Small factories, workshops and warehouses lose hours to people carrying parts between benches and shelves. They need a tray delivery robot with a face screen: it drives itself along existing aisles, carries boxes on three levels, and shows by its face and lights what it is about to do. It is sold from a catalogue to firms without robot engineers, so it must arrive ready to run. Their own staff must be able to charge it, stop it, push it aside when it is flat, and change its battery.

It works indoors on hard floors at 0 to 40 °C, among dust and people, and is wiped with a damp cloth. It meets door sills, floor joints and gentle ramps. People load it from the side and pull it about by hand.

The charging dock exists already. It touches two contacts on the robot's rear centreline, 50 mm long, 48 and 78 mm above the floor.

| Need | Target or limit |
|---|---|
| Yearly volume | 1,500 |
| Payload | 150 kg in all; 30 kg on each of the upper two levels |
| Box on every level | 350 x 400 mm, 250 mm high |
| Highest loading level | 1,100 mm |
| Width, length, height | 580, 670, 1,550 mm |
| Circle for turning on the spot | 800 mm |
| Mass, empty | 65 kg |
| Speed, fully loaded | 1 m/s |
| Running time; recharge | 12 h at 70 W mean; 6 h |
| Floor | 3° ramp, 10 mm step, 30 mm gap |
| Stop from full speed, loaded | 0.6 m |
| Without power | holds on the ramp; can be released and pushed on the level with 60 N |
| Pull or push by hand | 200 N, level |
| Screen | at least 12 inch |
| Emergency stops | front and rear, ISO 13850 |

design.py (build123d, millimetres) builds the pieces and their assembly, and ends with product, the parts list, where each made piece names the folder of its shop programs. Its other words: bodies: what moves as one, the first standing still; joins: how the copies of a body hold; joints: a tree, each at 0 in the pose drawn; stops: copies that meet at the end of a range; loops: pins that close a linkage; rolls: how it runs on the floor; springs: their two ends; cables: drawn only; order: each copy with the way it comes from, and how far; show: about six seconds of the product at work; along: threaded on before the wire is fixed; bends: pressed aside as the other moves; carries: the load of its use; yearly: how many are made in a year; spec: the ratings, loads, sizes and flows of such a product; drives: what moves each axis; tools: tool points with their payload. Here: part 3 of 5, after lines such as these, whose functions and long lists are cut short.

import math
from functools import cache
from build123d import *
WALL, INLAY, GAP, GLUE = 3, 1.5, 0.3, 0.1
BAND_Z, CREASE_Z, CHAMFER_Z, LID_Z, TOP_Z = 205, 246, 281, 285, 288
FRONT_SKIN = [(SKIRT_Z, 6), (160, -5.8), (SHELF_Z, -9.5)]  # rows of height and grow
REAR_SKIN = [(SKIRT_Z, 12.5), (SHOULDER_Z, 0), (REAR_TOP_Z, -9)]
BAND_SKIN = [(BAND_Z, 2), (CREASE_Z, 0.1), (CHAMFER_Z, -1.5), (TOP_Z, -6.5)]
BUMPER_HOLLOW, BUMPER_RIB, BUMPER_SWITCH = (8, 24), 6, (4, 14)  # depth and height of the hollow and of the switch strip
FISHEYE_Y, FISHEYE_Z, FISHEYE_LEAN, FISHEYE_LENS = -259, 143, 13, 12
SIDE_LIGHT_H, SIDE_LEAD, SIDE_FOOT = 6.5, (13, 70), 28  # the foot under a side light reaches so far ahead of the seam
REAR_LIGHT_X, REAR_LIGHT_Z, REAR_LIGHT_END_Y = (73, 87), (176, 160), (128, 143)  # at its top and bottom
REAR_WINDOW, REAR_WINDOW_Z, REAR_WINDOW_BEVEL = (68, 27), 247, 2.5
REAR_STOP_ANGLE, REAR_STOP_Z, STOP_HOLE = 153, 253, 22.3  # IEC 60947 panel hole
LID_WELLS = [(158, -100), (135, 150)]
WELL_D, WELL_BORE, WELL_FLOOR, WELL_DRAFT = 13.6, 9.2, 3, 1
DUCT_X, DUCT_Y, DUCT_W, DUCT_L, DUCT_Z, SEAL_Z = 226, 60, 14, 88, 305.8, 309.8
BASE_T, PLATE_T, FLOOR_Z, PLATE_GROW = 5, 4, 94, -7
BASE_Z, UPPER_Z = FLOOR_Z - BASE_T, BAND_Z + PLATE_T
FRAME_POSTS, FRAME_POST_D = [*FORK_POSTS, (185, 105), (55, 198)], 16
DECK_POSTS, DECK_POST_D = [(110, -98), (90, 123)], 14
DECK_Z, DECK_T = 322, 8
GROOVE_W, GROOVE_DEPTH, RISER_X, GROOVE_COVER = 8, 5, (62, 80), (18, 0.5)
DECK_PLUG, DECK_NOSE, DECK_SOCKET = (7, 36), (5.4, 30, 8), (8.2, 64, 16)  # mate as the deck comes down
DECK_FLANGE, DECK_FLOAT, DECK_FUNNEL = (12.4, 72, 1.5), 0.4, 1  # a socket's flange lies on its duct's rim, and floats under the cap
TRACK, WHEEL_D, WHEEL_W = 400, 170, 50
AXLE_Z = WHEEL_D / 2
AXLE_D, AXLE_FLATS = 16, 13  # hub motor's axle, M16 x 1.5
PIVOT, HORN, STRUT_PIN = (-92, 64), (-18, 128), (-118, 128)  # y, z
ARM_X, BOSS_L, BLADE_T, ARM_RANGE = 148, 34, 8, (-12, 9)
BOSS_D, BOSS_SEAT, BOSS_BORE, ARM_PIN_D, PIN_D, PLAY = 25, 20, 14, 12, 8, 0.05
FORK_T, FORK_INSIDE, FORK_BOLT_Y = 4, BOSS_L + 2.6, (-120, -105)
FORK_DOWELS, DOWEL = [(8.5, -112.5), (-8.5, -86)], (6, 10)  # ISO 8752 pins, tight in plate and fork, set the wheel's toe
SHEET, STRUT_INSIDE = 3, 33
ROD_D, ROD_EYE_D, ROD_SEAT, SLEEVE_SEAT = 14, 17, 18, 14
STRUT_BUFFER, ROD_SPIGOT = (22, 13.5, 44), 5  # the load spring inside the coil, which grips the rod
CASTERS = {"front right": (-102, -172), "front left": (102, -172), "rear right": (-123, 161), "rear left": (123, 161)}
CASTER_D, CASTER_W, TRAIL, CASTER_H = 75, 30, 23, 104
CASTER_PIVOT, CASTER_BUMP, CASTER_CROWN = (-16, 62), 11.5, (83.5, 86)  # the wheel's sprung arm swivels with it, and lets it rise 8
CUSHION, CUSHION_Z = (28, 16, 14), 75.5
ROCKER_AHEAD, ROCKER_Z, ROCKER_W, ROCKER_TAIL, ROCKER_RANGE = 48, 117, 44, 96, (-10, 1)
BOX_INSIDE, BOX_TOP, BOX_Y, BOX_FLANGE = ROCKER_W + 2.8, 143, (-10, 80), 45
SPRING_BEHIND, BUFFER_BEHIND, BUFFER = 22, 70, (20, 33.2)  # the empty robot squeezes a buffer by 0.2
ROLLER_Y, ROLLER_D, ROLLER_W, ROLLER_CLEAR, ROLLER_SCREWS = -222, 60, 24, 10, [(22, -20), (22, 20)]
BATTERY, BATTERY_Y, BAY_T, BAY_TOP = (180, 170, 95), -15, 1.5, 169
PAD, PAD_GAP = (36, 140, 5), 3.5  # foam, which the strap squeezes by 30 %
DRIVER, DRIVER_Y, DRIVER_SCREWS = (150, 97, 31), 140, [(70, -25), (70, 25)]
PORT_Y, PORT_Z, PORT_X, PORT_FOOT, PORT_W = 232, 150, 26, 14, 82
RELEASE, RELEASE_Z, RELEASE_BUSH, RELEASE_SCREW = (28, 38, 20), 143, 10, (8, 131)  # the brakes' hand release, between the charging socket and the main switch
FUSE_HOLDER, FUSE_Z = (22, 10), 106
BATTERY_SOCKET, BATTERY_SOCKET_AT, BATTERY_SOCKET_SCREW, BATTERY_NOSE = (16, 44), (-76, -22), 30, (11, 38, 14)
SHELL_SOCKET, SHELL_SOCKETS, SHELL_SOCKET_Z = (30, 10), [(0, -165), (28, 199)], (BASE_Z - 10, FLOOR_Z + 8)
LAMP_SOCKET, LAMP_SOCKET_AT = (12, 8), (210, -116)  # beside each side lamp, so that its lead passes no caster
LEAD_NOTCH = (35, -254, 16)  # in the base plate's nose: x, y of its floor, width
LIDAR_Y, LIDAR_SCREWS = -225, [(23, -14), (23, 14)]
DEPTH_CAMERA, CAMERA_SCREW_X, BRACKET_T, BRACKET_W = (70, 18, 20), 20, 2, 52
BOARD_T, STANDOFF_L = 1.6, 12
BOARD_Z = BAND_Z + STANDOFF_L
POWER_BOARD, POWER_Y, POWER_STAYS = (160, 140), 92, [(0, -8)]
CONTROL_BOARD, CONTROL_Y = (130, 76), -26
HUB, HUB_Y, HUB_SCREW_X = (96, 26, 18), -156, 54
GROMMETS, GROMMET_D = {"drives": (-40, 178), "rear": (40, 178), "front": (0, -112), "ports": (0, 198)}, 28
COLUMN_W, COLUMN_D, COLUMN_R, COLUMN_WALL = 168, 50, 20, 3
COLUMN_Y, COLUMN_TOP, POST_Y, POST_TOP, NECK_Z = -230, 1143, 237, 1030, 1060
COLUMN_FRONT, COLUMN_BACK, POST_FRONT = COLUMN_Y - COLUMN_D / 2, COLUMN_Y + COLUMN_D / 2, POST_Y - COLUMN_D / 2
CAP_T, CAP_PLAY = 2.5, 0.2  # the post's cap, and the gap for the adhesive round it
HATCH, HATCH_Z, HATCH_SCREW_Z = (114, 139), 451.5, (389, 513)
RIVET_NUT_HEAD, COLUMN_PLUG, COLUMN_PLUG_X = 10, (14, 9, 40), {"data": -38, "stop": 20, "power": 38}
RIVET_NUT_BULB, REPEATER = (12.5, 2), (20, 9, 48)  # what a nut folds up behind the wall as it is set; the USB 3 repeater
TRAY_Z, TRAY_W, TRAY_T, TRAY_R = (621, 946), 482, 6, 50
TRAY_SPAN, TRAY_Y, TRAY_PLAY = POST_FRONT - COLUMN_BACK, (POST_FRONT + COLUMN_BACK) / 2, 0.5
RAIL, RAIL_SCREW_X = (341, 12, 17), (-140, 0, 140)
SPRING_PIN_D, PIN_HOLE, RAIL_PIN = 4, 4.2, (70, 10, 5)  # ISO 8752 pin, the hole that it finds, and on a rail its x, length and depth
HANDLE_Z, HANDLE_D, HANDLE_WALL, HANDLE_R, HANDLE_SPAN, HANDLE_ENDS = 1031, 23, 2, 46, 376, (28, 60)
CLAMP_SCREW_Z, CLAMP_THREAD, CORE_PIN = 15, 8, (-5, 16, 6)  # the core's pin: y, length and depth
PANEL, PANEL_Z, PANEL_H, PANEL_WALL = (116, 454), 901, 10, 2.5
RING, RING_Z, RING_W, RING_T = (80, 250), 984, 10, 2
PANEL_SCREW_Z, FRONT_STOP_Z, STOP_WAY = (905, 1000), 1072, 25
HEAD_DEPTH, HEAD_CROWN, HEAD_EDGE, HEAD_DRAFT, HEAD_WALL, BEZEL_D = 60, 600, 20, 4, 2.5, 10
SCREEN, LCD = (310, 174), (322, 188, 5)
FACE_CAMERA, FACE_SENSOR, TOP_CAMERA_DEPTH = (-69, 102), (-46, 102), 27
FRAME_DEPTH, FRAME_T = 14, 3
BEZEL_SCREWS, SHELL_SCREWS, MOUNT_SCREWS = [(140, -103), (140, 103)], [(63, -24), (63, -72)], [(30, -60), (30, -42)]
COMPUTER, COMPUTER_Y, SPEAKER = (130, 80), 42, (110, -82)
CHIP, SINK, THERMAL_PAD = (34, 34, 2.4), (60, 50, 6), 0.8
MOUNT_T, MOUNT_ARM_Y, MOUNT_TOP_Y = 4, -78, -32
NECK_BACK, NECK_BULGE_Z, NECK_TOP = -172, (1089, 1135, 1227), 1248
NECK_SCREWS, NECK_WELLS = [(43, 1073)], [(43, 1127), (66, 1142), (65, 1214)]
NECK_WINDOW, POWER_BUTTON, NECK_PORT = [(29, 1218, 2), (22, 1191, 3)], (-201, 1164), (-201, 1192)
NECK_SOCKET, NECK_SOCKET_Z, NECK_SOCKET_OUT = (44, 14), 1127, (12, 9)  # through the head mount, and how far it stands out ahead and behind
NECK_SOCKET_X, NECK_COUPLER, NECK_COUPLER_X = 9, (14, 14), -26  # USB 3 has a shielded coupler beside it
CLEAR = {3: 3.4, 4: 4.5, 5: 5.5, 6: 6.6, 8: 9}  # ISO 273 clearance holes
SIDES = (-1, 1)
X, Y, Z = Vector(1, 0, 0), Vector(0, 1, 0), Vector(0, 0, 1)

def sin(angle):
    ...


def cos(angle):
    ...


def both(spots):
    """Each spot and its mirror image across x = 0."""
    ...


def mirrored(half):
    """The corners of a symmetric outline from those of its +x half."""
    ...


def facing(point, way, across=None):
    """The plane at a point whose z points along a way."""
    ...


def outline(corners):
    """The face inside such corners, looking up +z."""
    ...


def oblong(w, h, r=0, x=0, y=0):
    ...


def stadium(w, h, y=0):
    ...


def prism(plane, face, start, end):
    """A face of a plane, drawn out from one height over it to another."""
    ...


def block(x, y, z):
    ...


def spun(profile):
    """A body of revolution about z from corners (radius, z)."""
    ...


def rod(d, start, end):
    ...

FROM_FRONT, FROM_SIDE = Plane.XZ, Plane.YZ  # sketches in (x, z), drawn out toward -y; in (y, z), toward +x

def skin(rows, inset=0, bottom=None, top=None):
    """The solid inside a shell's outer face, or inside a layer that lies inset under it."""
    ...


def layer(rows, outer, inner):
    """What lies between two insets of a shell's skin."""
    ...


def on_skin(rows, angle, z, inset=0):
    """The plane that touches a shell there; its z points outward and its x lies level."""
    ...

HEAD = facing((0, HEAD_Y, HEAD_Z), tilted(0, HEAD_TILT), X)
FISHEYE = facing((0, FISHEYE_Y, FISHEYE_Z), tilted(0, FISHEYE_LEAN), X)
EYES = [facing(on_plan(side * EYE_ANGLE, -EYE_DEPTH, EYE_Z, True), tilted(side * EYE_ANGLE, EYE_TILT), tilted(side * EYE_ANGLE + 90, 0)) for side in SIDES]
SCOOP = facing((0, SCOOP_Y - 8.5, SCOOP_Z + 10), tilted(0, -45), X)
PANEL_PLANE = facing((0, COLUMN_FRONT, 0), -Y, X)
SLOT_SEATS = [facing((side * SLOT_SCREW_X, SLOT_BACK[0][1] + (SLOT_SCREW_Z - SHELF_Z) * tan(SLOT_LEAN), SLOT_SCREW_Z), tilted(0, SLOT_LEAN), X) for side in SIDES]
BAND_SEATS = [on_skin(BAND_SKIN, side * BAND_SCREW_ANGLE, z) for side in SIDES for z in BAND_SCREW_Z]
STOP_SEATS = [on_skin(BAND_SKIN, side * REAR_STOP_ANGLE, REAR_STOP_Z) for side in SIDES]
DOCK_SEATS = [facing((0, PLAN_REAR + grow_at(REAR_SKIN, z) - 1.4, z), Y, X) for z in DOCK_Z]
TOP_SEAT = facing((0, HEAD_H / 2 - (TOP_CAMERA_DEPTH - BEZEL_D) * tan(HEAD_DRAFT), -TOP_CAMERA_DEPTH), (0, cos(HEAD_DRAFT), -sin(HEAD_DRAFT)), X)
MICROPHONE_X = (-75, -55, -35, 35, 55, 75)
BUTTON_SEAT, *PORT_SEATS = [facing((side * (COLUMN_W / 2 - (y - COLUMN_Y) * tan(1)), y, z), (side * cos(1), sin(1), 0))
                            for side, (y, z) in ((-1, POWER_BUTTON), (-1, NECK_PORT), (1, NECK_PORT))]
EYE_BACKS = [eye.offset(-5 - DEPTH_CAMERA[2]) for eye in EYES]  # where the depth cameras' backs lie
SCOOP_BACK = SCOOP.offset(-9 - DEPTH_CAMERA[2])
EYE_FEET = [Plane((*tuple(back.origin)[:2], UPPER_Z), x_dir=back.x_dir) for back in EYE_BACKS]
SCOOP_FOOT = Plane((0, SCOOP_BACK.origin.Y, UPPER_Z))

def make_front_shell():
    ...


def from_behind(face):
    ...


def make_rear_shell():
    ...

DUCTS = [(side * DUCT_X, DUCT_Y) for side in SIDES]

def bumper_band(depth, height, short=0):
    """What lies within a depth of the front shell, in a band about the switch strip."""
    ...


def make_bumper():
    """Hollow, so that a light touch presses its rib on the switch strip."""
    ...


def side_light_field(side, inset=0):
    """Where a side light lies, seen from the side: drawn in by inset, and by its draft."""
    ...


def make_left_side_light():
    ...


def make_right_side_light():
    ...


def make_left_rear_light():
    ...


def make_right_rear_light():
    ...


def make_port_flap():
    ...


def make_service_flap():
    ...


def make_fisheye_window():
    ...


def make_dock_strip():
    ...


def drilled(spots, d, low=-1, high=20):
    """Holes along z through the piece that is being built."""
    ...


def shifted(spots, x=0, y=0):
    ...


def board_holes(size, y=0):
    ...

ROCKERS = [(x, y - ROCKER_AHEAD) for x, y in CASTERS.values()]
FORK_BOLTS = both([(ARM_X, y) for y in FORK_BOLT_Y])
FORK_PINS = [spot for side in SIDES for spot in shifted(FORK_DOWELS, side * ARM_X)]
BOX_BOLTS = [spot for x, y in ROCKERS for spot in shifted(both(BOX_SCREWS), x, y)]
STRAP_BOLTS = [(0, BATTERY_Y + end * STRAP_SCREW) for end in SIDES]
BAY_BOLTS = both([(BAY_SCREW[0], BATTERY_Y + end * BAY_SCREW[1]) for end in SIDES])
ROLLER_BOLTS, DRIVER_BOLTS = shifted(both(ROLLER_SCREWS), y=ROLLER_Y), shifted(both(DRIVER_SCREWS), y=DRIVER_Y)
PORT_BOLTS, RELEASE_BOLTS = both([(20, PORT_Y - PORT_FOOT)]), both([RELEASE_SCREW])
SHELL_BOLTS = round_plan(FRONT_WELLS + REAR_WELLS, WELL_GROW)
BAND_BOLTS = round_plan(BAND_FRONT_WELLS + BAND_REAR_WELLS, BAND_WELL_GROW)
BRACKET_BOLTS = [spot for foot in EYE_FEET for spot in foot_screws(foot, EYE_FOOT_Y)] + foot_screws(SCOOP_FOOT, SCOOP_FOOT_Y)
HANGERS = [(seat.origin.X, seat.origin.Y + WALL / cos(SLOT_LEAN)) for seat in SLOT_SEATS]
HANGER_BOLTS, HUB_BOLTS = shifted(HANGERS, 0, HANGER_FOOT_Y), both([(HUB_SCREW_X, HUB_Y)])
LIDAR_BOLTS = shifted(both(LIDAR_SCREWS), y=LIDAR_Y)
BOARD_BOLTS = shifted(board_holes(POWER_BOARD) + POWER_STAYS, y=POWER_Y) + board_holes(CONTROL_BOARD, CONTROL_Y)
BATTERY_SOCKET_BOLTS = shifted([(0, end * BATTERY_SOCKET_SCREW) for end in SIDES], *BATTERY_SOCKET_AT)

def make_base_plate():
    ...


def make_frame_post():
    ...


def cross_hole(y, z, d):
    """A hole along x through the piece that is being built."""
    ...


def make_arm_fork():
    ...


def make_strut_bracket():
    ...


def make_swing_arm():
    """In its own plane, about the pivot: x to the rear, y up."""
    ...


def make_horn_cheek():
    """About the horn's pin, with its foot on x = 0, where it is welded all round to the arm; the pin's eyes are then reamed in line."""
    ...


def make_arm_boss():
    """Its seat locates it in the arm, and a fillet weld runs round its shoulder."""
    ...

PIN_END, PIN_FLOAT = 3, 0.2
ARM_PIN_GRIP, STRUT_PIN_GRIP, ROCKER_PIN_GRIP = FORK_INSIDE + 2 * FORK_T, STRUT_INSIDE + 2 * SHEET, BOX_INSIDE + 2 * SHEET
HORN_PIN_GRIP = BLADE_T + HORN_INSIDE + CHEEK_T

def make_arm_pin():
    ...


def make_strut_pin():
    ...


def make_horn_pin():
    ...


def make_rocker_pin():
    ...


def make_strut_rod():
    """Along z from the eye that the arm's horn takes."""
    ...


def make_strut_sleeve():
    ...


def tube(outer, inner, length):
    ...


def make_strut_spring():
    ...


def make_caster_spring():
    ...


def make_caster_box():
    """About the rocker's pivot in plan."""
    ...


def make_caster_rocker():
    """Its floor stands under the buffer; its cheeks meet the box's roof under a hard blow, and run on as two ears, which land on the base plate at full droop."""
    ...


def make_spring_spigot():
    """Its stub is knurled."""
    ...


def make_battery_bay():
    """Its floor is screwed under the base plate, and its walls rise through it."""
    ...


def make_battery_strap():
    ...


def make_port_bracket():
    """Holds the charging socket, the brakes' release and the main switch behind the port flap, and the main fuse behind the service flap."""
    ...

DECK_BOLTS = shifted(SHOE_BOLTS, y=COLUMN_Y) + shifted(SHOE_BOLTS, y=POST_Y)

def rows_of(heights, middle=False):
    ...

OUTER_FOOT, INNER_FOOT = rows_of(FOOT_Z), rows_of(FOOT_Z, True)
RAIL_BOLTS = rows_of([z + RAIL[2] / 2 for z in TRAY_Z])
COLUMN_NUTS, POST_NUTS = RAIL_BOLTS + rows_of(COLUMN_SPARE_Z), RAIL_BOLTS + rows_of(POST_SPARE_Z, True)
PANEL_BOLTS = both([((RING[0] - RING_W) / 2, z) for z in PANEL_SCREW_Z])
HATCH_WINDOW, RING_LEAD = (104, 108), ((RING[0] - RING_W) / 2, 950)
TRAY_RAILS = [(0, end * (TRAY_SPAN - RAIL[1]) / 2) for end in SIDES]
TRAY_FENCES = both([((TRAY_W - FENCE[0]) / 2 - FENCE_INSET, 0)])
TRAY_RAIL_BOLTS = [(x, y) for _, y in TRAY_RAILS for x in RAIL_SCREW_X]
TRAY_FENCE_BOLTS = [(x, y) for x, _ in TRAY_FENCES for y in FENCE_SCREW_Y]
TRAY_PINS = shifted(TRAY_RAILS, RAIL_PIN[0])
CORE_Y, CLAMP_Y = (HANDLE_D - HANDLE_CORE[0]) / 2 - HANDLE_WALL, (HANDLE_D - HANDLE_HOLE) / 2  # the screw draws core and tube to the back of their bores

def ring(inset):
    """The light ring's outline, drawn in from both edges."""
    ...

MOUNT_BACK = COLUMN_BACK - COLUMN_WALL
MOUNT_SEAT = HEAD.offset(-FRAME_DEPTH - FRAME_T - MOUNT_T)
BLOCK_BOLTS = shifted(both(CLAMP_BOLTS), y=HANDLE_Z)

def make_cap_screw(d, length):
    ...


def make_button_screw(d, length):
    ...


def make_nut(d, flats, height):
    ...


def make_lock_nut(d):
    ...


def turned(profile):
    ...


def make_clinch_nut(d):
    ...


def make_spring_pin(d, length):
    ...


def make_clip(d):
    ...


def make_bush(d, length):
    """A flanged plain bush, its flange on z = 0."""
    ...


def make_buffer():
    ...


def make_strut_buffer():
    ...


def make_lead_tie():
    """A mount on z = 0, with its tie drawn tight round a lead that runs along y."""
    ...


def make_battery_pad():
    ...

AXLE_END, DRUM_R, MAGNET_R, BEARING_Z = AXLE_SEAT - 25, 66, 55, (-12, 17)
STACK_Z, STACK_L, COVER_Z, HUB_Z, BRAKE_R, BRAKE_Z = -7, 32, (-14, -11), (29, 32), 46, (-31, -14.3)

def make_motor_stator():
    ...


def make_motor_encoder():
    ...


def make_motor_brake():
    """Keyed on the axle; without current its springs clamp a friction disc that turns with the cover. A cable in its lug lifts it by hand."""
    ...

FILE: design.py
@cache
def make_motor_rotor():
    (inside, outside), seat, rim, half = HUB_Z, BEARING_Z[1], DRUM_R - 3, WHEEL_W / 2
    with BuildPart() as rotor:
        revolve(Plane.XZ * outline([(0, outside), (DRUM_R - 6, outside), (DRUM_R, half), (DRUM_R, 3 - half), (rim, 3 - half), (rim, COVER_Z[1]), (MAGNET_R + 3, COVER_Z[1]), (MAGNET_R + 3, inside),
                                    (24, inside), (24, seat), (20, seat), (20, inside), (0, inside)]))
        with BuildSketch(Plane.XY.offset(STACK_Z)):  # 30 magnets
            with PolarLocations(MAGNET_R + 2, 30):
                Rectangle(4, 9)
        extrude(amount=STACK_L)
    return rotor.part


@cache
def make_motor_cover():
    (outside, inside), seat, rim = COVER_Z, BEARING_Z[0], DRUM_R - 3
    with BuildPart() as cover:
        revolve(Plane.XZ * outline([(11.1, outside), (rim, outside), (rim, inside), (24, inside), (24, seat + 12), (20, seat + 12), (20, seat), (11.1, seat)]))
        with PolarLocations(rim - 3.5, 6):
            add(rod(6, outside - 2, outside))
    return cover.part


@cache
def make_motor_bearing():
    return tube(40, 17, 12)


@cache
def make_tyre():
    half = WHEEL_W / 2
    return turned([(DRUM_R, -half + 3), (DRUM_R + 4, -half), (WHEEL_D / 2, -half, 6), (WHEEL_D / 2, half, 6), (DRUM_R + 4, half), (DRUM_R, half - 3)])


# The casters stand on z = 0, about their swivel; wheels lie about z.
STEM_L = 20


@cache
def make_caster_stem():
    h = CASTER_H
    return turned([(0, 87), (10, 87), (10, 91), (6, 91), (6, h - 8), (19, h - 8), (22, h - 4), (22, h), (6, h), (6, h + STEM_L), (0, h + STEM_L)])


def wheel_legs(width, side_view, axle):
    """Two cheeks and the axle bolt between them, in the piece that is being built."""
    for x in (width / 2 + 1.1, -width / 2 - 3.6):
        extrude(FROM_SIDE.offset(x) * outline(side_view), 2.5)
    with Locations(facing((0, *axle), X)):
        add(rod(7.9, -width / 2 - 2, width / 2 + 2))
        for z in (width / 2 + 3.6, -width / 2 - 7.6):
            add(prism(Plane.XY, outline([(7.5 * cos(60 * k), 7.5 * sin(60 * k)) for k in range(6)]), z, z + 4))


CASTER_T, CASTER_HALF = 2.5, CASTER_W / 2 + 3.7  # its pressings, and the inside of its fork
PADDLE_Y = CASTER_PIVOT[0] - 1  # the face of the arm that presses on the cushion


@cache
def make_caster_fork():
    """It carries the wheel's arm on a pivot, and a preloaded cushion in its nose; a lug under its crown stops the arm at rest."""
    (y, z), (under, top), t, half = CASTER_PIVOT, CASTER_CROWN, CASTER_T, CASTER_HALF
    nose = PADDLE_Y - CUSHION[1]
    side_view = outline([(nose - t, top), (nose - t, CUSHION_Z - 8), (y - 4, z - 8, 7), (y + 9, z - 8, 7), (20, under - 4), (20, top)])
    with BuildPart() as fork:
        extrude(FROM_SIDE * side_view, half + t, both=True)
        add(block((-half, half), (nose, 30), (0, under)), mode=Mode.SUBTRACT)
        revolve(Plane.XZ * outline([(0, under), (20, under), (20, top + 1), (19, top + 2), (19, CASTER_H - 8.1), (0, CASTER_H - 8.1)]))
        add(spun([(0, 86.9), (10.1, 86.9), (10.1, 91.1), (6.05, 91.1), (6.05, CASTER_H), (0, CASTER_H)]), mode=Mode.SUBTRACT)
        add(block((-10, 10), (PADDLE_Y + t, PADDLE_Y + t + 4), (under - 5, under)))
        with Locations(facing((0, y, z), X)):
            add(rod(7.9, -half - t - 1.5, half + t + 1.5))
    return fork.part


@cache
def make_caster_arm():
    """Its cheeks meet the fork's crown at full bump."""
    (y, z), r, t, heel = CASTER_PIVOT, CASTER_D / 2, CASTER_T, 14
    high = CUSHION_Z + CUSHION[2] / 2
    stop = z + (CASTER_CROWN[0] - z - (heel - y) * sin(CASTER_BUMP)) / cos(CASTER_BUMP)
    with BuildPart() as arm:
        wheel_legs(CASTER_W, [(PADDLE_Y, high), (PADDLE_Y, z + 7), (y - 8, z + 5, 3), (y - 8, z - 5, 5), (TRAIL - 6, r - 9, 7), (TRAIL + 10, r - 9, 7), (heel, stop), (PADDLE_Y + t, high)], (TRAIL, r))
        add(block((-CASTER_W / 2 - 2, CASTER_W / 2 + 2), (PADDLE_Y, PADDLE_Y + t), (high - CUSHION[2], high)))
        cross_hole(y, z, 8)
    return arm.part


@cache
def make_caster_cushion():
    w, length, h = CUSHION
    with BuildPart() as cushion:
        extrude(FROM_FRONT.offset(-PADDLE_Y) * oblong(w, h, 3, 0, CUSHION_Z), length)
    return cushion.part


def wheel(d, width):
    r, half = d / 2, width / 2
    flank = [(4, half + 1), (8, half + 1), (8, half - 7), (0.6 * r, half - 7), (0.64 * r, half), (r, half, 3)]
    return turned(flank + [(x, -z, *rest) for x, z, *rest in reversed(flank)])


@cache
def make_caster_wheel():
    return wheel(CASTER_D, CASTER_W)


ROLLER_Z = ROLLER_CLEAR + ROLLER_D / 2


@cache
def make_roller_fork():
    with BuildPart() as fork:
        extrude(Plane.XY.offset(BASE_Z) * oblong(56, 54, 5), -2.5)
        drilled(both(ROLLER_SCREWS), CLEAR[5], BASE_Z - 3, BASE_Z)
        wheel_legs(ROLLER_W, [(-24, BASE_Z - 1), (-9, ROLLER_Z - 9, 7), (9, ROLLER_Z - 9, 7), (24, BASE_Z - 1)], (0, ROLLER_Z))
    return fork.part


@cache
def make_roller_wheel():
    return wheel(ROLLER_D, ROLLER_W)


def case(size, r=2, *more):
    """A housing on z = 0, with what stands out of it."""
    with BuildPart() as part:
        extrude(oblong(*size[:2], r), size[2])
        if more:
            add(list(more))
    return part.part


SOCKET_H = 5
DRIVER_PLUGS = {"power": (-40, 38), "bus": (40, 38), "right motor": (-45, -30), "left motor": (45, -30)}


def socket(spot, z, w=16, length=8, h=SOCKET_H):
    return prism(Plane.XY, oblong(w, length, 1, *spot), z - 1, z + h)


@cache
def make_battery():
    with BuildPart() as pack:
        Box(*BATTERY, align=(Align.CENTER, Align.CENTER, Align.MIN))
        fillet(pack.edges(), 3)
        add(nose(BATTERY_NOSE).translate((BATTERY_SOCKET_AT[0], BATTERY_SOCKET_AT[1] - BATTERY_Y, BATTERY[2])))
    return pack.part


def nose(size):
    """The tip of a blind-mate plug on z = 0, with its lead-in."""
    with BuildPart() as tip:
        extrude(oblong(*size[:2], 2), size[2])
        chamfer(tip.edges().group_by(Axis.Z)[-1], min(size[0] / 6, 1.8))
    return tip.solid()


@cache
def make_battery_socket():
    """Hangs through the upper plate from its flange on z = 0; its contacts float, and take the pack's plug as the bay goes up."""
    w, length, high = BATTERY_NOSE
    mouth = BASE_Z + BATTERY[2] + 3 - UPPER_Z
    with BuildPart() as part:
        extrude(Plane.XY.offset(mouth) * oblong(*BATTERY_SOCKET, 2), SOCKET_H - mouth)
        extrude(oblong(BATTERY_SOCKET[0], 2 * BATTERY_SOCKET_SCREW + 10, 4), 2)
        extrude(Plane.XY.offset(mouth) * oblong(w + GAP, length + GAP, 2), high - 2, mode=Mode.SUBTRACT)
        drilled([(0, end * BATTERY_SOCKET_SCREW) for end in SIDES], CLEAR[4], -1, 3)
    return part.part

def panel_socket(size, t, behind, ahead):
    """Snaps into a window of a plate t thick, with its flange on z = 0."""
    end, catch = size[0] / 2, -t - GLUE
    with BuildPart() as part:
        extrude(Plane.XY.offset(-behind) * oblong(*size, 1), behind + ahead)
        extrude(oblong(size[0] + 4, size[1] + 3, 1), 2)
        extrude(FROM_FRONT * outline(mirrored([(end + 0.6, catch), (end, catch - 4)])), 2, both=True)
    return part.part


@cache
def make_shell_socket(size):
    return panel_socket(size, BASE_T, FLOOR_Z - SHELL_SOCKET_Z[0], SHELL_SOCKET_Z[1] - FLOOR_Z)


@cache
def make_neck_socket(size):
    return panel_socket(size, MOUNT_T, MOUNT_T + NECK_SOCKET_OUT[0], NECK_SOCKET_OUT[1])


FUSE_BACK = 14


@cache
def make_fuse_holder():
    with BuildPart() as holder:
        add(panel_socket(FUSE_HOLDER, BAY_T, FUSE_BACK, 15))
        extrude(oblong(11, 3.8, 0.5), 22)  # the fuse's head
    return holder.part


@cache
def make_deck_plug():
    """Stands on z = 0 in the end of the deck's groove."""
    high = DECK_Z - DECK_T + GROOVE_DEPTH - DUCT_Z - DECK_FLANGE[2] - 0.5
    with BuildPart() as plug:
        extrude(stadium(*DECK_PLUG), high)
        add(nose(DECK_NOSE).translate((0, 0, high)))
    return plug.part


@cache
def make_deck_socket():
    """Its flange lies on z = 0, the duct's rim, which takes the plug's push; a funnel finds the plug."""
    (w, length, deep), top = DECK_NOSE, Plane.XY.offset(DECK_FLANGE[2])
    with BuildPart() as part:
        extrude(stadium(*DECK_SOCKET[:2]), DECK_SOCKET[2], dir=-Z)
        extrude(oblong(*DECK_FLANGE[:2], 2), DECK_FLANGE[2])
        extrude(top * oblong(w + GAP, length + GAP, 2), deep, dir=-Z, mode=Mode.SUBTRACT)
        chamfer(part.faces().sort_by(Axis.Z)[-1].inner_wires()[0].edges(), DECK_FUNNEL)
    return part.part


@cache
def make_motor_driver():
    w, length, h = DRIVER
    with BuildPart() as driver:
        add(case((w - 22, length, h), 2, *(socket(spot, h) for spot in DRIVER_PLUGS.values())))
        extrude(oblong(w, length, 3), 3)
        drilled(both(DRIVER_SCREWS), CLEAR[4], -1, 4)
    return driver.part


HUB_PORTS = {name: 10.5 * (k - 4) for k, name in enumerate(["right eye", "head", "scoop", "dock", "fisheye", "lidar", "control", "left eye", "supply"])}


@cache
def make_usb_hub():
    with BuildPart() as hub:
        add(case(HUB, 3, *(socket((x, 0), HUB[2], 7, 14) for x in HUB_PORTS.values())))
        extrude(oblong(2 * HUB_SCREW_X + 12, 14, 3), 2)
        drilled(both([(HUB_SCREW_X, 0)]), CLEAR[4], -1, 3)
    return hub.part


@cache
def make_lidar():
    """It hangs from z = 0."""
    with BuildPart() as lidar:
        revolve(Plane.XZ * outline([(0, 6), (5, 6), (5, 0), (24, 0), (23.5, -19), (22, -19), (21.5, -33), (18.5, -36), (0, -36)]))
        extrude(oblong(54, 38, 5), -4)
        drilled(both(LIDAR_SCREWS), 3, -4, 0)
    return lidar.part


@cache
def make_depth_camera():
    w, h, deep = DEPTH_CAMERA
    with BuildPart() as camera:
        extrude(oblong(w, h, 6), deep)
        drilled(both([(CAMERA_SCREW_X, 0)]), 3, 0, 6)
        drilled([(-22, 0), (0, 0), (22, 0)], 7, deep - 1, deep)
    return camera.part


@cache
def make_fisheye_camera():
    """Its face is z = 0, with the lens standing out."""
    with BuildPart() as camera:
        extrude(oblong(24, 24, 2), -10)
        revolve(Plane.XZ * outline([(0, 0), (FISHEYE_LENS / 2, 0), (FISHEYE_LENS / 2, WALL + INLAY), (4, WALL + INLAY + 1, 4), (0, WALL + INLAY + 1.4)]))
    return camera.part


@cache
def make_dock_camera():
    with BuildPart() as camera:
        add(from_behind(oblong(54, 22, 3, 0, REAR_WINDOW_Z)) & layer(BAND_SKIN, WALL + GLUE, WALL + 11))
    return camera.part


@cache
def make_rear_lamp(side):
    with BuildPart() as strip:
        add(from_behind(oblong(114, 12, 1, side * 146, sum(REAR_LIGHT_Z) / 2)) & layer(REAR_SKIN[:2], WALL + GLUE, WALL + 2))
    return strip.part


@cache
def make_side_lamp(side):
    with BuildPart() as strip:
        add(side_light_field(side, 2.4) & layer(FRONT_SKIN[:2], -2, -GLUE))
    return strip.part


@cache
def make_ring_lamp():
    with BuildPart() as strip:
        extrude(ring(1.5), 1)
        drilled(PANEL_BOLTS, 6)
    return strip.part


@cache
def make_bumper_switch():
    with BuildPart() as strip:
        add(bumper_band(*BUMPER_SWITCH, 1))
        add(skin(FRONT_SKIN[:2], -GLUE), mode=Mode.SUBTRACT)
    return strip.part


@cache
def make_stop_button():
    return turned([(0, -34), (10, -34), (10, -14), (11, -14), (11, 2), (9, 2), (9, 7), (11.5, 7), (15, 12), (15, 16, 2), (0, 17.5)])


@cache
def make_stop_bezel():
    return turned([(11, 0), (14.5, 0), (14.5, 2), (12.5, 4.5), (9, 4.5), (9, 2), (11, 2)])


@cache
def make_stop_collar():
    return tube(44, STOP_HOLE, 1)


@cache
def make_power_button():
    return turned([(0, -20), (5, -20), (5, -10), (6, -10), (6, 0), (9, 0), (8, 2.5), (5.5, 2.5), (5.5, 3.5), (0, 3.5)])


@cache
def make_expansion_port():
    with BuildPart() as port:
        revolve(Plane.XZ * outline([(0, -7.5), (6, -7.5), (6, 0), (13, 0), (13, 3), (12, 3), (12, 13, 1.5), (0, 13)]))
        with PolarLocations(13, 12):
            add(rod(4, 4, 14), mode=Mode.SUBTRACT)
    return port.part


@cache
def make_charge_socket():
    return turned([(0, -16), (6, -16), (6, -10), (8, -10), (8, 0), (10, 0), (10, 2), (8, 2), (8, 7), (6.5, 7), (6.5, -2), (0, -2)])


@cache
def make_main_switch():
    with BuildPart() as switch:
        extrude(oblong(21, 15), 2)
        extrude(oblong(19, 12.7), -11)
        extrude(oblong(7.8, 4.8), -17)
        extrude(FROM_FRONT * outline([(-8.3, 2), (8.3, 2), (8.3, 5), (-8.3, 3)]), 5, both=True)
    return switch.part


RELEASE_THREADS = shifted(RELEASE_BOLTS, y=-PORT_Z)


@cache
def make_release_housing():
    """Its face is z = 0, about the knob."""
    w, h, deep = RELEASE
    with BuildPart() as housing:
        extrude(oblong(w, h, 3, 0, RELEASE_Z - PORT_Z), -deep)
        add(rod(RELEASE_BUSH, 0, 4))
        drilled([(0, 0)], 6, -12, 4)
        drilled(RELEASE_THREADS, 4, -8, 0)
    return housing.part


@cache
def make_release_knob():
    with BuildPart() as knob:
        revolve(Plane.XZ * outline([(0, -12), (2.97, -12), (2.97, 4.2), (7, 4.2), (7, 8), (0, 8)]))
        extrude(Plane.XY.offset(5) * stadium(28, 6), 13, taper=2)
    return knob.part


@cache
def make_display():
    """Its touch glass stands in the bezel's window."""
    return case(LCD, 1, prism(Plane.XY, oblong(*SCREEN, 1), 0, LCD[2] + HEAD_WALL - GLUE))


@cache
def make_face_camera():
    """About its lens, which stands up into the bezel."""
    with BuildPart() as camera:
        extrude(oblong(40, 10, 1, 11), -5)
        add([rod(7.4, 0, 2), rod(2.6, 0, 2).translate((FACE_SENSOR[0] - FACE_CAMERA[0], 0, 0))])
    return camera.part


COMPUTER_PLUGS = {"data": (-36, -32), "neck": (0, -32), "power": (36, -32),
                  "right speaker": (-52, -10), "left speaker": (52, -10), "display": (-52, 10),
                  "right microphones": (-45, 32), "face camera": (-22, 32), "top camera": (0, 32), "left microphones": (45, 32)}  # seen from the front


@cache
def make_computer():
    with BuildPart() as computer:
        add(case((*COMPUTER, BOARD_T), 3, *(socket((-x, y), BOARD_T, 10, 7) for x, y in COMPUTER_PLUGS.values())))
        extrude(oblong(*CHIP[:2], 1), -CHIP[2])  # the processor faces the head frame
        drilled(board_holes(COMPUTER), 3.2)
    return computer.part


@cache
def make_top_camera():
    return turned([(0, -12), (8, -12), (8, 0), (16.5, 0), (16.5, 1), (10.5, 4.5), (10, 9), (6, 9), (4, 10), (0, 10.4)])


@cache
def make_module(w, h, deep):
    return case((w, h, deep), 1)


CARGO_BAR, CARGO_PROFILE, CARGO_RAIL = (344, 200, 22), (24, 280, 39, 14), (262, 160, 21.5)


def stack(size, pins):
    """Four layers of hollow aluminium bars."""
    w, deep, h = size
    with BuildPart() as bars:
        with BuildSketch(FROM_SIDE):
            with Locations(*[(0, h * (k + 0.5)) for k in range(4)]):
                RectangleRounded(deep, h + 0.4, 2.5)
                RectangleRounded(deep - 4, h - 3, 1, mode=Mode.SUBTRACT)
            Rectangle(deep, 4 * h, align=(Align.CENTER, Align.MIN), mode=Mode.INTERSECT)
        extrude(amount=w / 2, both=True)
        with Locations(*[facing((0, 2 - deep / 2, h * (k + 0.5) + dz), X) for k in range(4) for dz in (-6.5, 6.5)]):
            add(rod(3.6, -w / 2 - pins, w / 2 + pins))
    return bars.part


@cache
def make_cargo_bars():
    return stack(CARGO_BAR, 7)


@cache
def make_cargo_rails():
    return stack(CARGO_RAIL, 1)


@cache
def make_cargo_profiles():
    w, length, h, count = CARGO_PROFILE
    with BuildPart() as bundle:
        with BuildSketch(FROM_FRONT):
            with Locations((0, h / 2)):
                with GridLocations(w, 0, count, 1):
                    RectangleRounded(w + 0.4, h, 4)
                with GridLocations(w, h / 2, count, 2):
                    Circle(8, mode=Mode.SUBTRACT)
        extrude(amount=length / 2, both=True)
    return bundle.part


# ---------------------------------------------------------------- where each copy stands; of two, the one on -x (the robot's right) comes first
def located(planes):
    return [plane.location for plane in planes]


def behind(planes):
    return [plane.location * Rot(180, 0, 0) for plane in planes]


def up(spots, z, plane=Plane.XY):
    return [plane.location * Pos(x, y, z) for x, y in spots]


def down(spots, z, plane=Plane.XY):
    return [at * Rot(0, 180, 0) for at in up(spots, z, plane)]


def on_wall(spots, y, side):
    return [facing((x, y, z), Y * side, X).location for x, z in spots]


def inward(x, spot):
    return [facing((side * x, *spot), X * -side, Y).location for side in SIDES]


def along_x(points):
    return [facing(point, X, Y).location for point in points]


def astride(points, half):
    """At both ends of a pin, looking outward; a clip's gap points down."""
    return [facing(Vector(point) + X * (side * half), X * side, -Z).location for point in points for side in SIDES]


ARM_AXES, STRUT_AXES = both([(ARM_X, *PIVOT)]), both([(ARM_X, *STRUT_PIN)])
ROCKER_AXES = [(x, y, ROCKER_Z) for x, y in ROCKERS]
CASTER_AXLES = [(x, y + TRAIL, CASTER_D / 2) for x, y in CASTERS.values()]
MOTORS = [facing((side * TRACK / 2, 0, AXLE_Z), X * side, Y).location for side in SIDES]
CAMERA_BACKS = [*EYE_BACKS, SCOOP_BACK]
FRONT_STOP = facing((0, COLUMN_FRONT - PANEL_H, FRONT_STOP_Z), -Y, X)
POST_STOP = facing((0, POST_Y, POST_TOP + CAP_T), Z, X)
MOTOR_TIE, LAMP_TIE, NECK_TIE = (CASTERS["rear left"][0], 111), CASTERS["front left"], (12, 1078)  # on the caster boxes and on the head mount
NOSE_TIE_Y, TAIL_TIE_X, TAIL_TIE_Y = (-238, -202), (-62, -8, 62), 229  # under the base plate, where they hold the shells' leads clear of floor and casters
SHELL_TIES = [on_skin(FRONT_SKIN, side * 81, SIDE_LEAD[1], WALL + GLUE) for side in SIDES]  # beside the side lamps
HORN_AXES, CROSSWISE = both([(ARM_X + BOSS_L / 2 - HORN_PIN_GRIP / 2, *HORN)]), Rot(0, 0, 90)
STOP_PLACES, RELEASE_SEAT = [*STOP_SEATS, FRONT_STOP.offset(1), POST_STOP.offset(1)], facing((0, PORT_Y - BAY_T, PORT_Z), Y, -X)
FRAME_BACK = HEAD.offset(-FRAME_DEPTH - FRAME_T)
COMPUTER_SEAT = Plane(down([(0, COMPUTER_Y)], -FRAME_DEPTH - STANDOFF_L, HEAD)[0])
HANDLES = [Pos(0, COLUMN_Y, HANDLE_Z) * Rot(0, turn, 0) for turn in (180, 0)]
COLUMN_PLUG_Y = COLUMN_FRONT + COLUMN_WALL + COLUMN_PLUG[1] / 2

AT = {
    "Base plate": [Pos(0, 0, BASE_Z)],
    "Frame post": up(both(FRAME_POSTS), FLOOR_Z),
    "Post foot screw": down(both(FRAME_POSTS), BASE_Z),
    "Arm fork": up(both([(ARM_X, 0)]), 0),
    "Fork dowel": up(FORK_PINS, FLOOR_Z - GAP - DOWEL[1]),
    "Strut bracket": up(both([(ARM_X, 0)]), 0),
    "Fork screw": up(FORK_BOLTS, FLOOR_Z + SHEET),
    "Fork nut": down(FORK_BOLTS, BASE_Z - FORK_T),
    "Swing arm": [facing((side * (ARM_X + (BOSS_L - BLADE_T) / 2) - BLADE_T / 2, *PIVOT), X, Y).location for side in SIDES],
    "Arm boss": inward(ARM_X + BOSS_L / 2, PIVOT),
    "Arm bush": astride(ARM_AXES, BOSS_L / 2),
    "Arm pin": along_x(ARM_AXES),
    "Arm clip": astride(ARM_AXES, ARM_PIN_GRIP / 2 + PIN_FLOAT),
    "Motor stator": MOTORS,
    "Motor encoder": MOTORS,
    "Motor brake": MOTORS,
    "Motor bearing": [at * Pos(0, 0, z) for at in MOTORS for z in BEARING_Z],
    "Motor rotor": MOTORS,
    "Motor cover": MOTORS,
    "Tyre": MOTORS,
    "Axle nut": inward(ARM_X + BOSS_L / 2 - BLADE_T, (0, AXLE_Z)),
    "Axle lock nut": inward(ARM_X + BOSS_L / 2 - BLADE_T - 8, (0, AXLE_Z)),
    "Strut rod": [facing((side * ARM_X, *HORN), -Y, X).location for side in SIDES],
    "Strut spring": [facing((side * ARM_X, HORN[0] - ROD_SEAT, HORN[1]), -Y, X).location for side in SIDES],
    "Strut buffer": [facing((side * ARM_X, HORN[0] - ROD_SEAT - ROD_SPIGOT, HORN[1]), -Y, X).location for side in SIDES],
    "Strut sleeve": [facing(at, Y, X).location for at in STRUT_AXES],
    "Strut pin": along_x(STRUT_AXES),
    "Strut clip": astride(STRUT_AXES, STRUT_PIN_GRIP / 2 + PIN_FLOAT),
    "Horn cheek": [facing((side * (ARM_X + BOSS_L / 2 - BLADE_T), *HORN), Z, X * -side).location for side in SIDES],
    "Horn pin": along_x(HORN_AXES),
    "Horn clip": astride(HORN_AXES, HORN_PIN_GRIP / 2 + PIN_FLOAT),
    "Caster box": up(ROCKERS, 0),
    "Caster rocker": up(ROCKERS, 0),
    "Spring spigot": up(shifted(ROCKERS, y=SPRING_BEHIND), CASTER_H + SHEET) + down(shifted(ROCKERS, y=SPRING_BEHIND), BOX_TOP - SHEET),
    "Caster spring": up(shifted(ROCKERS, y=SPRING_BEHIND), CASTER_H + SHEET),
    "Buffer": down(shifted(ROCKERS, y=BUFFER_BEHIND), BOX_TOP - SHEET),
    "Buffer nut": up(shifted(ROCKERS, y=BUFFER_BEHIND), BOX_TOP),
    "Rocker bush": astride(ROCKER_AXES, ROCKER_W / 2),
    "Rocker pin": along_x(ROCKER_AXES),
    "Rocker clip": astride(ROCKER_AXES, ROCKER_PIN_GRIP / 2 + PIN_FLOAT),
    "Caster stem": up(CASTERS.values(), 0),
    "Caster fork": up(CASTERS.values(), 0),
    "Caster arm": up(CASTERS.values(), 0),
    "Caster cushion": up(CASTERS.values(), 0),
    "Caster wheel": along_x(CASTER_AXLES),
    "Caster nut": up(CASTERS.values(), CASTER_H + SHEET),
    "Box screw": up(BOX_BOLTS, FLOOR_Z + SHEET),
    "Roller fork": [Pos(0, ROLLER_Y, 0)],
    "Roller wheel": along_x([(0, ROLLER_Y, ROLLER_Z)]),
    "Roller screw": down(ROLLER_BOLTS, BASE_Z - 2.5),
    "Battery bay": [Pos(0, BATTERY_Y, BASE_Z - BAY_T)],
    "Bay screw": down(BAY_BOLTS, BASE_Z - BAY_T),
    "Strap nut": down(STRAP_BOLTS, BASE_Z - BAY_T),
    "Battery": [Pos(0, BATTERY_Y, BASE_Z)],
    "Battery strap": [Pos(0, BATTERY_Y, BASE_Z)],
    "Battery pad": [Pos(0, BATTERY_Y, BASE_Z + BATTERY[2] + PAD_GAP - PAD[2])],
    "Strap screw": up(STRAP_BOLTS, BASE_Z + BAY_T),
    "Motor driver": [Pos(0, DRIVER_Y, FLOOR_Z)],
    "Shell socket": up(SHELL_SOCKETS, FLOOR_Z),
    "Lamp socket": up(both([LAMP_SOCKET_AT]), FLOOR_Z),
    "Lead tie": [at * CROSSWISE for at in up(both([LAMP_TIE]), BOX_TOP)] + up(both([MOTOR_TIE]), BOX_TOP) + on_wall(both([NECK_TIE]), MOUNT_BACK - MOUNT_T, -1),
    "Plate tie": down(both([(LEAD_NOTCH[0], y) for y in NOSE_TIE_Y]), BASE_Z) + [at * CROSSWISE for at in down([(x, TAIL_TIE_Y) for x in TAIL_TIE_X], BASE_Z)],
    "Shell tie": [at * CROSSWISE for at in behind(SHELL_TIES)],
    "Driver screw": up(DRIVER_BOLTS, FLOOR_Z + 3),
    "Port bracket": [Pos(0, PORT_Y, FLOOR_Z)],
    "Charge socket": [facing((-PORT_X, PORT_Y, PORT_Z), Y).location],
    "Socket nut": [facing((-PORT_X, PORT_Y - BAY_T, PORT_Z), -Y).location],
    "Main switch": [facing((PORT_X, PORT_Y, PORT_Z), Y, X).location],
    "Release housing": located([RELEASE_SEAT]),
    "Release knob": located([RELEASE_SEAT]),
    "Release screw": on_wall(RELEASE_BOLTS, PORT_Y, 1),
    "Fuse holder": [facing((0, PORT_Y, FUSE_Z), Y, X).location],
    "Port screw": up(PORT_BOLTS, FLOOR_Z + BAY_T),
    "Rear shell": [Location()],
    "Left rear light": [Location()],
    "Right rear light": [Location()],
    "Left rear lamp": [Location()],
    "Right rear lamp": [Location()],
    "Dock strip": located(DOCK_SEATS),
    "Port flap": [Location()],
    "Service flap": [Location()],
    "Front shell": [Location()],
    "Fisheye window": located([FISHEYE]),
    "Fisheye camera": located([FISHEYE.offset(-WALL)]),
    "Left side lamp": [Location()],
    "Right side lamp": [Location()],
    "Left side light": [Location()],
    "Right side light": [Location()],
    "Bumper switch": [Location()],
    "Bumper": [Location()],
    "Shell insert": down(SHELL_BOLTS, FLOOR_Z),
    "Shell screw": down(SHELL_BOLTS, BASE_Z),
    "Slot liner": [Location()],
    "Upper plate": [Pos(0, 0, BAND_Z)],
    "Standoff": up(BOARD_BOLTS, BAND_Z),
    "Grommet": up(GROMMETS.values(), BAND_Z),
    "Battery socket": up([BATTERY_SOCKET_AT], UPPER_Z),
    "Battery socket screw": up(BATTERY_SOCKET_BOLTS, UPPER_Z + 2),
    "Deck post": up(both(DECK_POSTS), UPPER_Z),
    "Deck post screw": down(both(DECK_POSTS), BAND_Z),
    "Liner hanger": up(HANGERS, BAND_Z),
    "Hanger nut": behind([seat.offset(-WALL - BRACKET_T) for seat in SLOT_SEATS]),
    "Hanger screw": down(HANGER_BOLTS, BAND_Z - BRACKET_T),
    "Lidar": [Pos(0, LIDAR_Y, BAND_Z)],
    "Lidar screw": up(LIDAR_BOLTS, UPPER_Z),
    "Post head screw": up(both(FRAME_POSTS), UPPER_Z),
    "Liner screw": located(SLOT_SEATS),
    "Power board": [Pos(0, POWER_Y, BOARD_Z)],
    "Control board": [Pos(0, CONTROL_Y, BOARD_Z)],
    "Board screw": up(BOARD_BOLTS, BOARD_Z + BOARD_T),
    "USB hub": [Pos(0, HUB_Y, UPPER_Z)],
    "Hub screw": up(HUB_BOLTS, UPPER_Z + 2),
    "Rear band": [Location()],
    "Rear window": [Location()],
    "Dock camera": [Location()],
    "Stop button": located(STOP_PLACES),
    "Stop bezel": located(STOP_PLACES),
    "Stop nut": behind([*(seat.offset(-WALL - 0.5) for seat in STOP_SEATS), FRONT_STOP.offset(-PANEL_WALL), POST_STOP.offset(-CAP_T)]),
    "Front band": [Location()],
    "Scoop window": located([SCOOP]),
    "Band screw": up(BAND_BOLTS, UPPER_Z + WELL_FLOOR),
    "Seam screw": located(BAND_SEATS),
    "Eye bracket": located(EYE_FEET),
    "Scoop bracket": located([SCOOP_FOOT]),
    "Depth camera": located(CAMERA_BACKS),
    "Camera screw": [at for back in CAMERA_BACKS for at in down(both([(CAMERA_SCREW_X, 0)]), -BRACKET_T, back)],
    "Bracket screw": up(BRACKET_BOLTS, UPPER_Z + BRACKET_T),
    "Top cover": [Location()],
    "Eye window": located(EYES),
    "Cover screw": up(both(LID_WELLS), UPPER_Z + WELL_FLOOR),
    "Duct cap": up(DUCTS, 0),
    "Duct seal": up(DUCTS, SEAL_Z),
    "Data socket": up(DUCTS[:1], DUCT_Z),
    "Data plug": down(DUCTS[:1], DECK_Z - DECK_T + GROOVE_DEPTH),
    "Deck socket": up(DUCTS[1:], DUCT_Z),
    "Deck plug": down(DUCTS[1:], DECK_Z - DECK_T + GROOVE_DEPTH),
    "Deck": [Pos(0, 0, DECK_Z)],
    "Groove cover": [Pos(0, 0, DECK_Z - DECK_T) * Rot(0, 180, 0), Pos(0, 0, DECK_Z - DECK_T - GROOVE_COVER[1])],
    "Post groove cover": [Pos(0, 0, DECK_Z - DECK_T - GROOVE_COVER[1])],
    "Shoe": [Pos(0, COLUMN_Y, DECK_Z), Pos(0, POST_Y, DECK_Z) * Rot(0, 0, 180)],
    "Shoe screw": down(DECK_BOLTS, DECK_Z - DECK_T),
    "Deck screw": up(both(DECK_POSTS), DECK_Z),
    "Column": [Pos(0, COLUMN_Y, 0)],
    "Rear post": [Pos(0, POST_Y, 0)],
    "Rivet nut": on_wall(COLUMN_NUTS, COLUMN_BACK, 1) + on_wall(POST_NUTS, POST_FRONT, -1),
    "Ring lead bush": on_wall([RING_LEAD], COLUMN_FRONT + COLUMN_WALL, 1),
    "Column plug": up([(COLUMN_PLUG_X[name], COLUMN_PLUG_Y) for name in ("stop", "power")], HATCH_Z - COLUMN_PLUG[2] / 2),
    "USB repeater": up([(COLUMN_PLUG_X["data"], COLUMN_PLUG_Y)], HATCH_Z - REPEATER[2] / 2),
    "Hatch nut": on_wall(rows_of(HATCH_SCREW_Z), MOUNT_BACK, -1),
    "Hatch": [facing((0, COLUMN_BACK, HATCH_Z), -Y, X).location],
    "Hatch screw": on_wall(rows_of(HATCH_SCREW_Z), COLUMN_BACK, 1),
    "Foot screw": on_wall(OUTER_FOOT, COLUMN_FRONT, -1) + on_wall(INNER_FOOT, COLUMN_BACK, 1) + on_wall(INNER_FOOT, POST_FRONT, -1) + on_wall(OUTER_FOOT, POST_FRONT + COLUMN_D, 1),
    "Post cap": [Pos(0, POST_Y, POST_TOP)],
    "Head mount": [Location()],
    "Handle block": HANDLES,
    "Block screw": on_wall(BLOCK_BOLTS, MOUNT_BACK, 1),
    "Neck socket": on_wall([(NECK_SOCKET_X, NECK_SOCKET_Z)], MOUNT_BACK, 1),
    "USB coupler": on_wall([(NECK_COUPLER_X, NECK_SOCKET_Z)], MOUNT_BACK, 1),
    "Handle": HANDLES,
    "Handle core": [at * Pos(0, CORE_Y, 0) for at in HANDLES],
    "Core pin": inward(HANDLE_ENDS[0] + CORE_PIN[2], (COLUMN_Y + CORE_Y + CORE_PIN[0], HANDLE_Z)),
    "Handle plug": inward(HANDLE_ENDS[1], (COLUMN_Y - 2 * HANDLE_R, HANDLE_Z)),
    "Handle screw": on_wall(rows_of([HANDLE_Z]), COLUMN_BACK, 1),
    "Oval panel": located([PANEL_PLANE]),
    "Stop collar": located([FRONT_STOP, POST_STOP]),
    "Panel screw": up(PANEL_BOLTS, 2, PANEL_PLANE),
    "Ring lamp": located([PANEL_PLANE.offset(2)]),
    "Light ring": located([PANEL_PLANE.offset(PANEL_H - RING_T)]),
    "Bezel": located([HEAD]),
    "Display": located([HEAD.offset(-HEAD_WALL - LCD[2])]),
    "Face camera": up([FACE_CAMERA], -HEAD_WALL, HEAD),
    "Head frame": located([FRAME_BACK]),
    "Shell nut": up(both(SHELL_SCREWS), FRAME_T, FRAME_BACK),
    "Mount nut": up(both(MOUNT_SCREWS), FRAME_T, FRAME_BACK),
    "Computer standoff": down(board_holes(COMPUTER, COMPUTER_Y), FRAME_T, FRAME_BACK),
    "Bezel screw": down(both(BEZEL_SCREWS), 0, FRAME_BACK),
    "Computer": located([COMPUTER_SEAT]),
    "Computer screw": up(board_holes(COMPUTER), BOARD_T, COMPUTER_SEAT),
    "Heat sink": down([(0, COMPUTER_Y)], 0, FRAME_BACK),
    "Thermal pad": down([(0, COMPUTER_Y)], -SINK[2], FRAME_BACK),
    "Speaker": down(both([SPEAKER]), 0, FRAME_BACK),
    "Head shell": located([HEAD]),
    "Top camera": [HEAD.location * TOP_SEAT.location],
    "Microphones": [HEAD.location * at for at in down(both([(MICROPHONE_X[-2], 0)]), -HEAD_WALL, TOP_SEAT)],
    "Head shell screw": down(both(SHELL_SCREWS), -WELL_FLOOR, FRAME_BACK),
    "Mount screw": down(both(MOUNT_SCREWS), 0, MOUNT_SEAT),
    "Neck cover": [Location()],
    "Neck window": [facing((0, NECK_BACK, NECK_WINDOW[1][1]), -Y, X).location],
    "Load sensor": on_wall([(0, NECK_WINDOW[1][1] + 12)], NECK_BACK - WALL, -1),
    "Power button": located([BUTTON_SEAT]),
    "Expansion port": located(PORT_SEATS),
    "Neck nut": behind([seat.offset(-WALL) for seat in (BUTTON_SEAT, *PORT_SEATS)]),
    "Neck screw": on_wall(both(NECK_SCREWS), COLUMN_BACK, 1) + on_wall(both(NECK_WELLS), MOUNT_BACK + WELL_FLOOR, 1),
    "Tray": [Pos(0, TRAY_Y, z) for z in TRAY_Z],
    "Tray rail": [at for z in TRAY_Z for at in up(shifted(TRAY_RAILS, y=TRAY_Y), z)],
    "Rail pin": [at for z in TRAY_Z for at in down(shifted(TRAY_PINS, y=TRAY_Y), z + RAIL_PIN[2])],
    "Tray fence": [at for z in TRAY_Z for at in up(shifted(TRAY_FENCES, y=TRAY_Y), z)],

    "Rail screw": [at for z in TRAY_Z for at in down(shifted(TRAY_RAIL_BOLTS, y=TRAY_Y), z - TRAY_T)],
    "Fence screw": [at for z in TRAY_Z for at in down(shifted(TRAY_FENCE_BOLTS, y=TRAY_Y), z - TRAY_T)],
    "Tray screw": on_wall(RAIL_BOLTS, COLUMN_BACK + RAIL[1], 1) + on_wall(RAIL_BOLTS, POST_FRONT - RAIL[1], -1),
    "Cargo bars": [Pos(0, 0, DECK_Z), Pos(0, 0, TRAY_Z[0])],
    "Cargo profiles": [Pos(0, 0, TRAY_Z[1])],
    "Cargo rails": [Pos(0, 0, TRAY_Z[1] + CARGO_PROFILE[2])],
}

if __name__ == "__main__":
    assembly = Compound(children=[
        *[at * make_base_plate() for at in AT["Base plate"]],  # Base plate
        *[at * make_frame_post() for at in AT["Frame post"]],  # Frame post
        *[at * make_cap_screw(8, 20) for at in AT["Post foot screw"]],  # Post foot screw
        *[at * make_arm_fork() for at in AT["Arm fork"]],  # Arm fork
        *[at * make_spring_pin(*DOWEL) for at in AT["Fork dowel"]],  # Fork dowel
        *[at * make_strut_bracket() for at in AT["Strut bracket"]],  # Strut bracket
        *[at * make_cap_screw(6, 20) for at in AT["Fork screw"]],  # Fork screw
        *[at * make_lock_nut(6) for at in AT["Fork nut"]],  # Fork nut
        *[at * make_swing_arm() for at in AT["Swing arm"]],  # Swing arm
        *[at * make_arm_boss() for at in AT["Arm boss"]],  # Arm boss
        *[at * make_bush(ARM_PIN_D, 10) for at in AT["Arm bush"]],  # Arm bush
        *[at * make_arm_pin() for at in AT["Arm pin"]],  # Arm pin
        *[at * make_clip(ARM_PIN_D) for at in AT["Arm clip"]],  # Arm clip
        *[at * make_motor_stator() for at in AT["Motor stator"]],  # Motor stator
        *[at * make_motor_encoder() for at in AT["Motor encoder"]],  # Motor encoder
        *[at * make_motor_brake() for at in AT["Motor brake"]],  # Motor brake
        *[at * make_motor_bearing() for at in AT["Motor bearing"]],  # Motor bearing
        *[at * make_motor_rotor() for at in AT["Motor rotor"]],  # Motor rotor
        *[at * make_motor_cover() for at in AT["Motor cover"]],  # Motor cover
        *[at * make_tyre() for at in AT["Tyre"]],  # Tyre
        *[at * make_nut(AXLE_D, 24, 8) for at in AT["Axle nut"]],  # Axle nut
        *[at * make_nut(AXLE_D, 24, 8) for at in AT["Axle lock nut"]],  # Axle lock nut
        *[at * make_strut_rod() for at in AT["Strut rod"]],  # Strut rod
        *[at * make_strut_spring() for at in AT["Strut spring"]],  # Strut spring
        *[at * make_strut_buffer() for at in AT["Strut buffer"]],  # Strut buffer
        *[at * make_strut_sleeve() for at in AT["Strut sleeve"]],  # Strut sleeve
        *[at * make_strut_pin() for at in AT["Strut pin"]],  # Strut pin
        *[at * make_clip(PIN_D) for at in AT["Strut clip"]],  # Strut clip
        *[at * make_horn_cheek() for at in AT["Horn cheek"]],  # Horn cheek
        *[at * make_horn_pin() for at in AT["Horn pin"]],  # Horn pin
        *[at * make_clip(PIN_D) for at in AT["Horn clip"]],  # Horn clip
        *[at * make_caster_box() for at in AT["Caster box"]],  # Caster box
        *[at * make_caster_rocker() for at in AT["Caster rocker"]],  # Caster rocker
        *[at * make_spring_spigot() for at in AT["Spring spigot"]],  # Spring spigot
        *[at * make_caster_spring() for at in AT["Caster spring"]],  # Caster spring
        *[at * make_buffer() for at in AT["Buffer"]],  # Buffer
        *[at * make_lock_nut(6) for at in AT["Buffer nut"]],  # Buffer nut
        *[at * make_bush(PIN_D, 4) for at in AT["Rocker bush"]],  # Rocker bush
        *[at * make_rocker_pin() for at in AT["Rocker pin"]],  # Rocker pin
        *[at * make_clip(PIN_D) for at in AT["Rocker clip"]],  # Rocker clip
        *[at * make_caster_stem() for at in AT["Caster stem"]],  # Caster stem
        *[at * make_caster_fork() for at in AT["Caster fork"]],  # Caster fork
        *[at * make_caster_arm() for at in AT["Caster arm"]],  # Caster arm
        *[at * make_caster_cushion() for at in AT["Caster cushion"]],  # Caster cushion
        *[at * make_caster_wheel() for at in AT["Caster wheel"]],  # Caster wheel
        *[at * make_lock_nut(12) for at in AT["Caster nut"]],  # Caster nut
        *[at * make_cap_screw(5, 8) for at in AT["Box screw"]],  # Box screw
        *[at * make_roller_fork() for at in AT["Roller fork"]],  # Roller fork
        *[at * make_roller_wheel() for at in AT["Roller wheel"]],  # Roller wheel
        *[at * make_cap_screw(5, 8) for at in AT["Roller screw"]],  # Roller screw
        *[at * make_battery_bay() for at in AT["Battery bay"]],  # Battery bay
        *[at * make_cap_screw(5, 8) for at in AT["Bay screw"]],  # Bay screw
        *[at * make_clinch_nut(5) for at in AT["Strap nut"]],  # Strap nut
        *[at * make_battery() for at in AT["Battery"]],  # Battery
        *[at * make_battery_strap() for at in AT["Battery strap"]],  # Battery strap
        *[at * make_battery_pad() for at in AT["Battery pad"]],  # Battery pad
        *[at * make_cap_screw(5, 6) for at in AT["Strap screw"]],  # Strap screw
        *[at * make_motor_driver() for at in AT["Motor driver"]],  # Motor driver
        *[at * make_shell_socket(SHELL_SOCKET) for at in AT["Shell socket"]],  # Shell socket
        *[at * make_shell_socket(LAMP_SOCKET) for at in AT["Lamp socket"]],  # Lamp socket
        *[at * make_lead_tie() for at in AT["Lead tie"]],  # Lead tie
        *[at * make_lead_tie() for at in AT["Plate tie"]],  # Plate tie
        *[at * make_lead_tie() for at in AT["Shell tie"]],  # Shell tie
        *[at * make_cap_screw(4, 8) for at in AT["Driver screw"]],  # Driver screw
        *[at * make_port_bracket() for at in AT["Port bracket"]],  # Port bracket
        *[at * make_charge_socket() for at in AT["Charge socket"]],  # Charge socket
        *[at * make_nut(16, 19, 3) for at in AT["Socket nut"]],  # Socket nut
        *[at * make_main_switch() for at in AT["Main switch"]],  # Main switch
        *[at * make_release_housing() for at in AT["Release housing"]],  # Release housing
        *[at * make_release_knob() for at in AT["Release knob"]],  # Release knob
        *[at * make_button_screw(4, 8) for at in AT["Release screw"]],  # Release screw
        *[at * make_fuse_holder() for at in AT["Fuse holder"]],  # Fuse holder
        *[at * make_cap_screw(4, 6) for at in AT["Port screw"]],  # Port screw
        *[at * make_rear_shell() for at in AT["Rear shell"]],  # Rear shell
        *[at * make_left_rear_light() for at in AT["Left rear light"]],  # Left rear light
        *[at * make_right_rear_light() for at in AT["Right rear light"]],  # Right rear light
        *[at * make_rear_lamp(1) for at in AT["Left rear lamp"]],  # Left rear lamp
        *[at * make_rear_lamp(-1) for at in AT["Right rear lamp"]],  # Right rear lamp
        *[at * make_dock_strip() for at in AT["Dock strip"]],  # Dock strip
        *[at * make_port_flap() for at in AT["Port flap"]],  # Port flap
        *[at * make_service_flap() for at in AT["Service flap"]],  # Service flap
        *[at * make_front_shell() for at in AT["Front shell"]],  # Front shell
        *[at * make_fisheye_window() for at in AT["Fisheye window"]],  # Fisheye window
        *[at * make_fisheye_camera() for at in AT["Fisheye camera"]],  # Fisheye camera
        *[at * make_side_lamp(1) for at in AT["Left side lamp"]],  # Left side lamp
        *[at * make_side_lamp(-1) for at in AT["Right side lamp"]],  # Right side lamp
        *[at * make_left_side_light() for at in AT["Left side light"]],  # Left side light
        *[at * make_right_side_light() for at in AT["Right side light"]],  # Right side light
        *[at * make_bumper_switch() for at in AT["Bumper switch"]],  # Bumper switch
        *[at * make_bumper() for at in AT["Bumper"]],  # Bumper
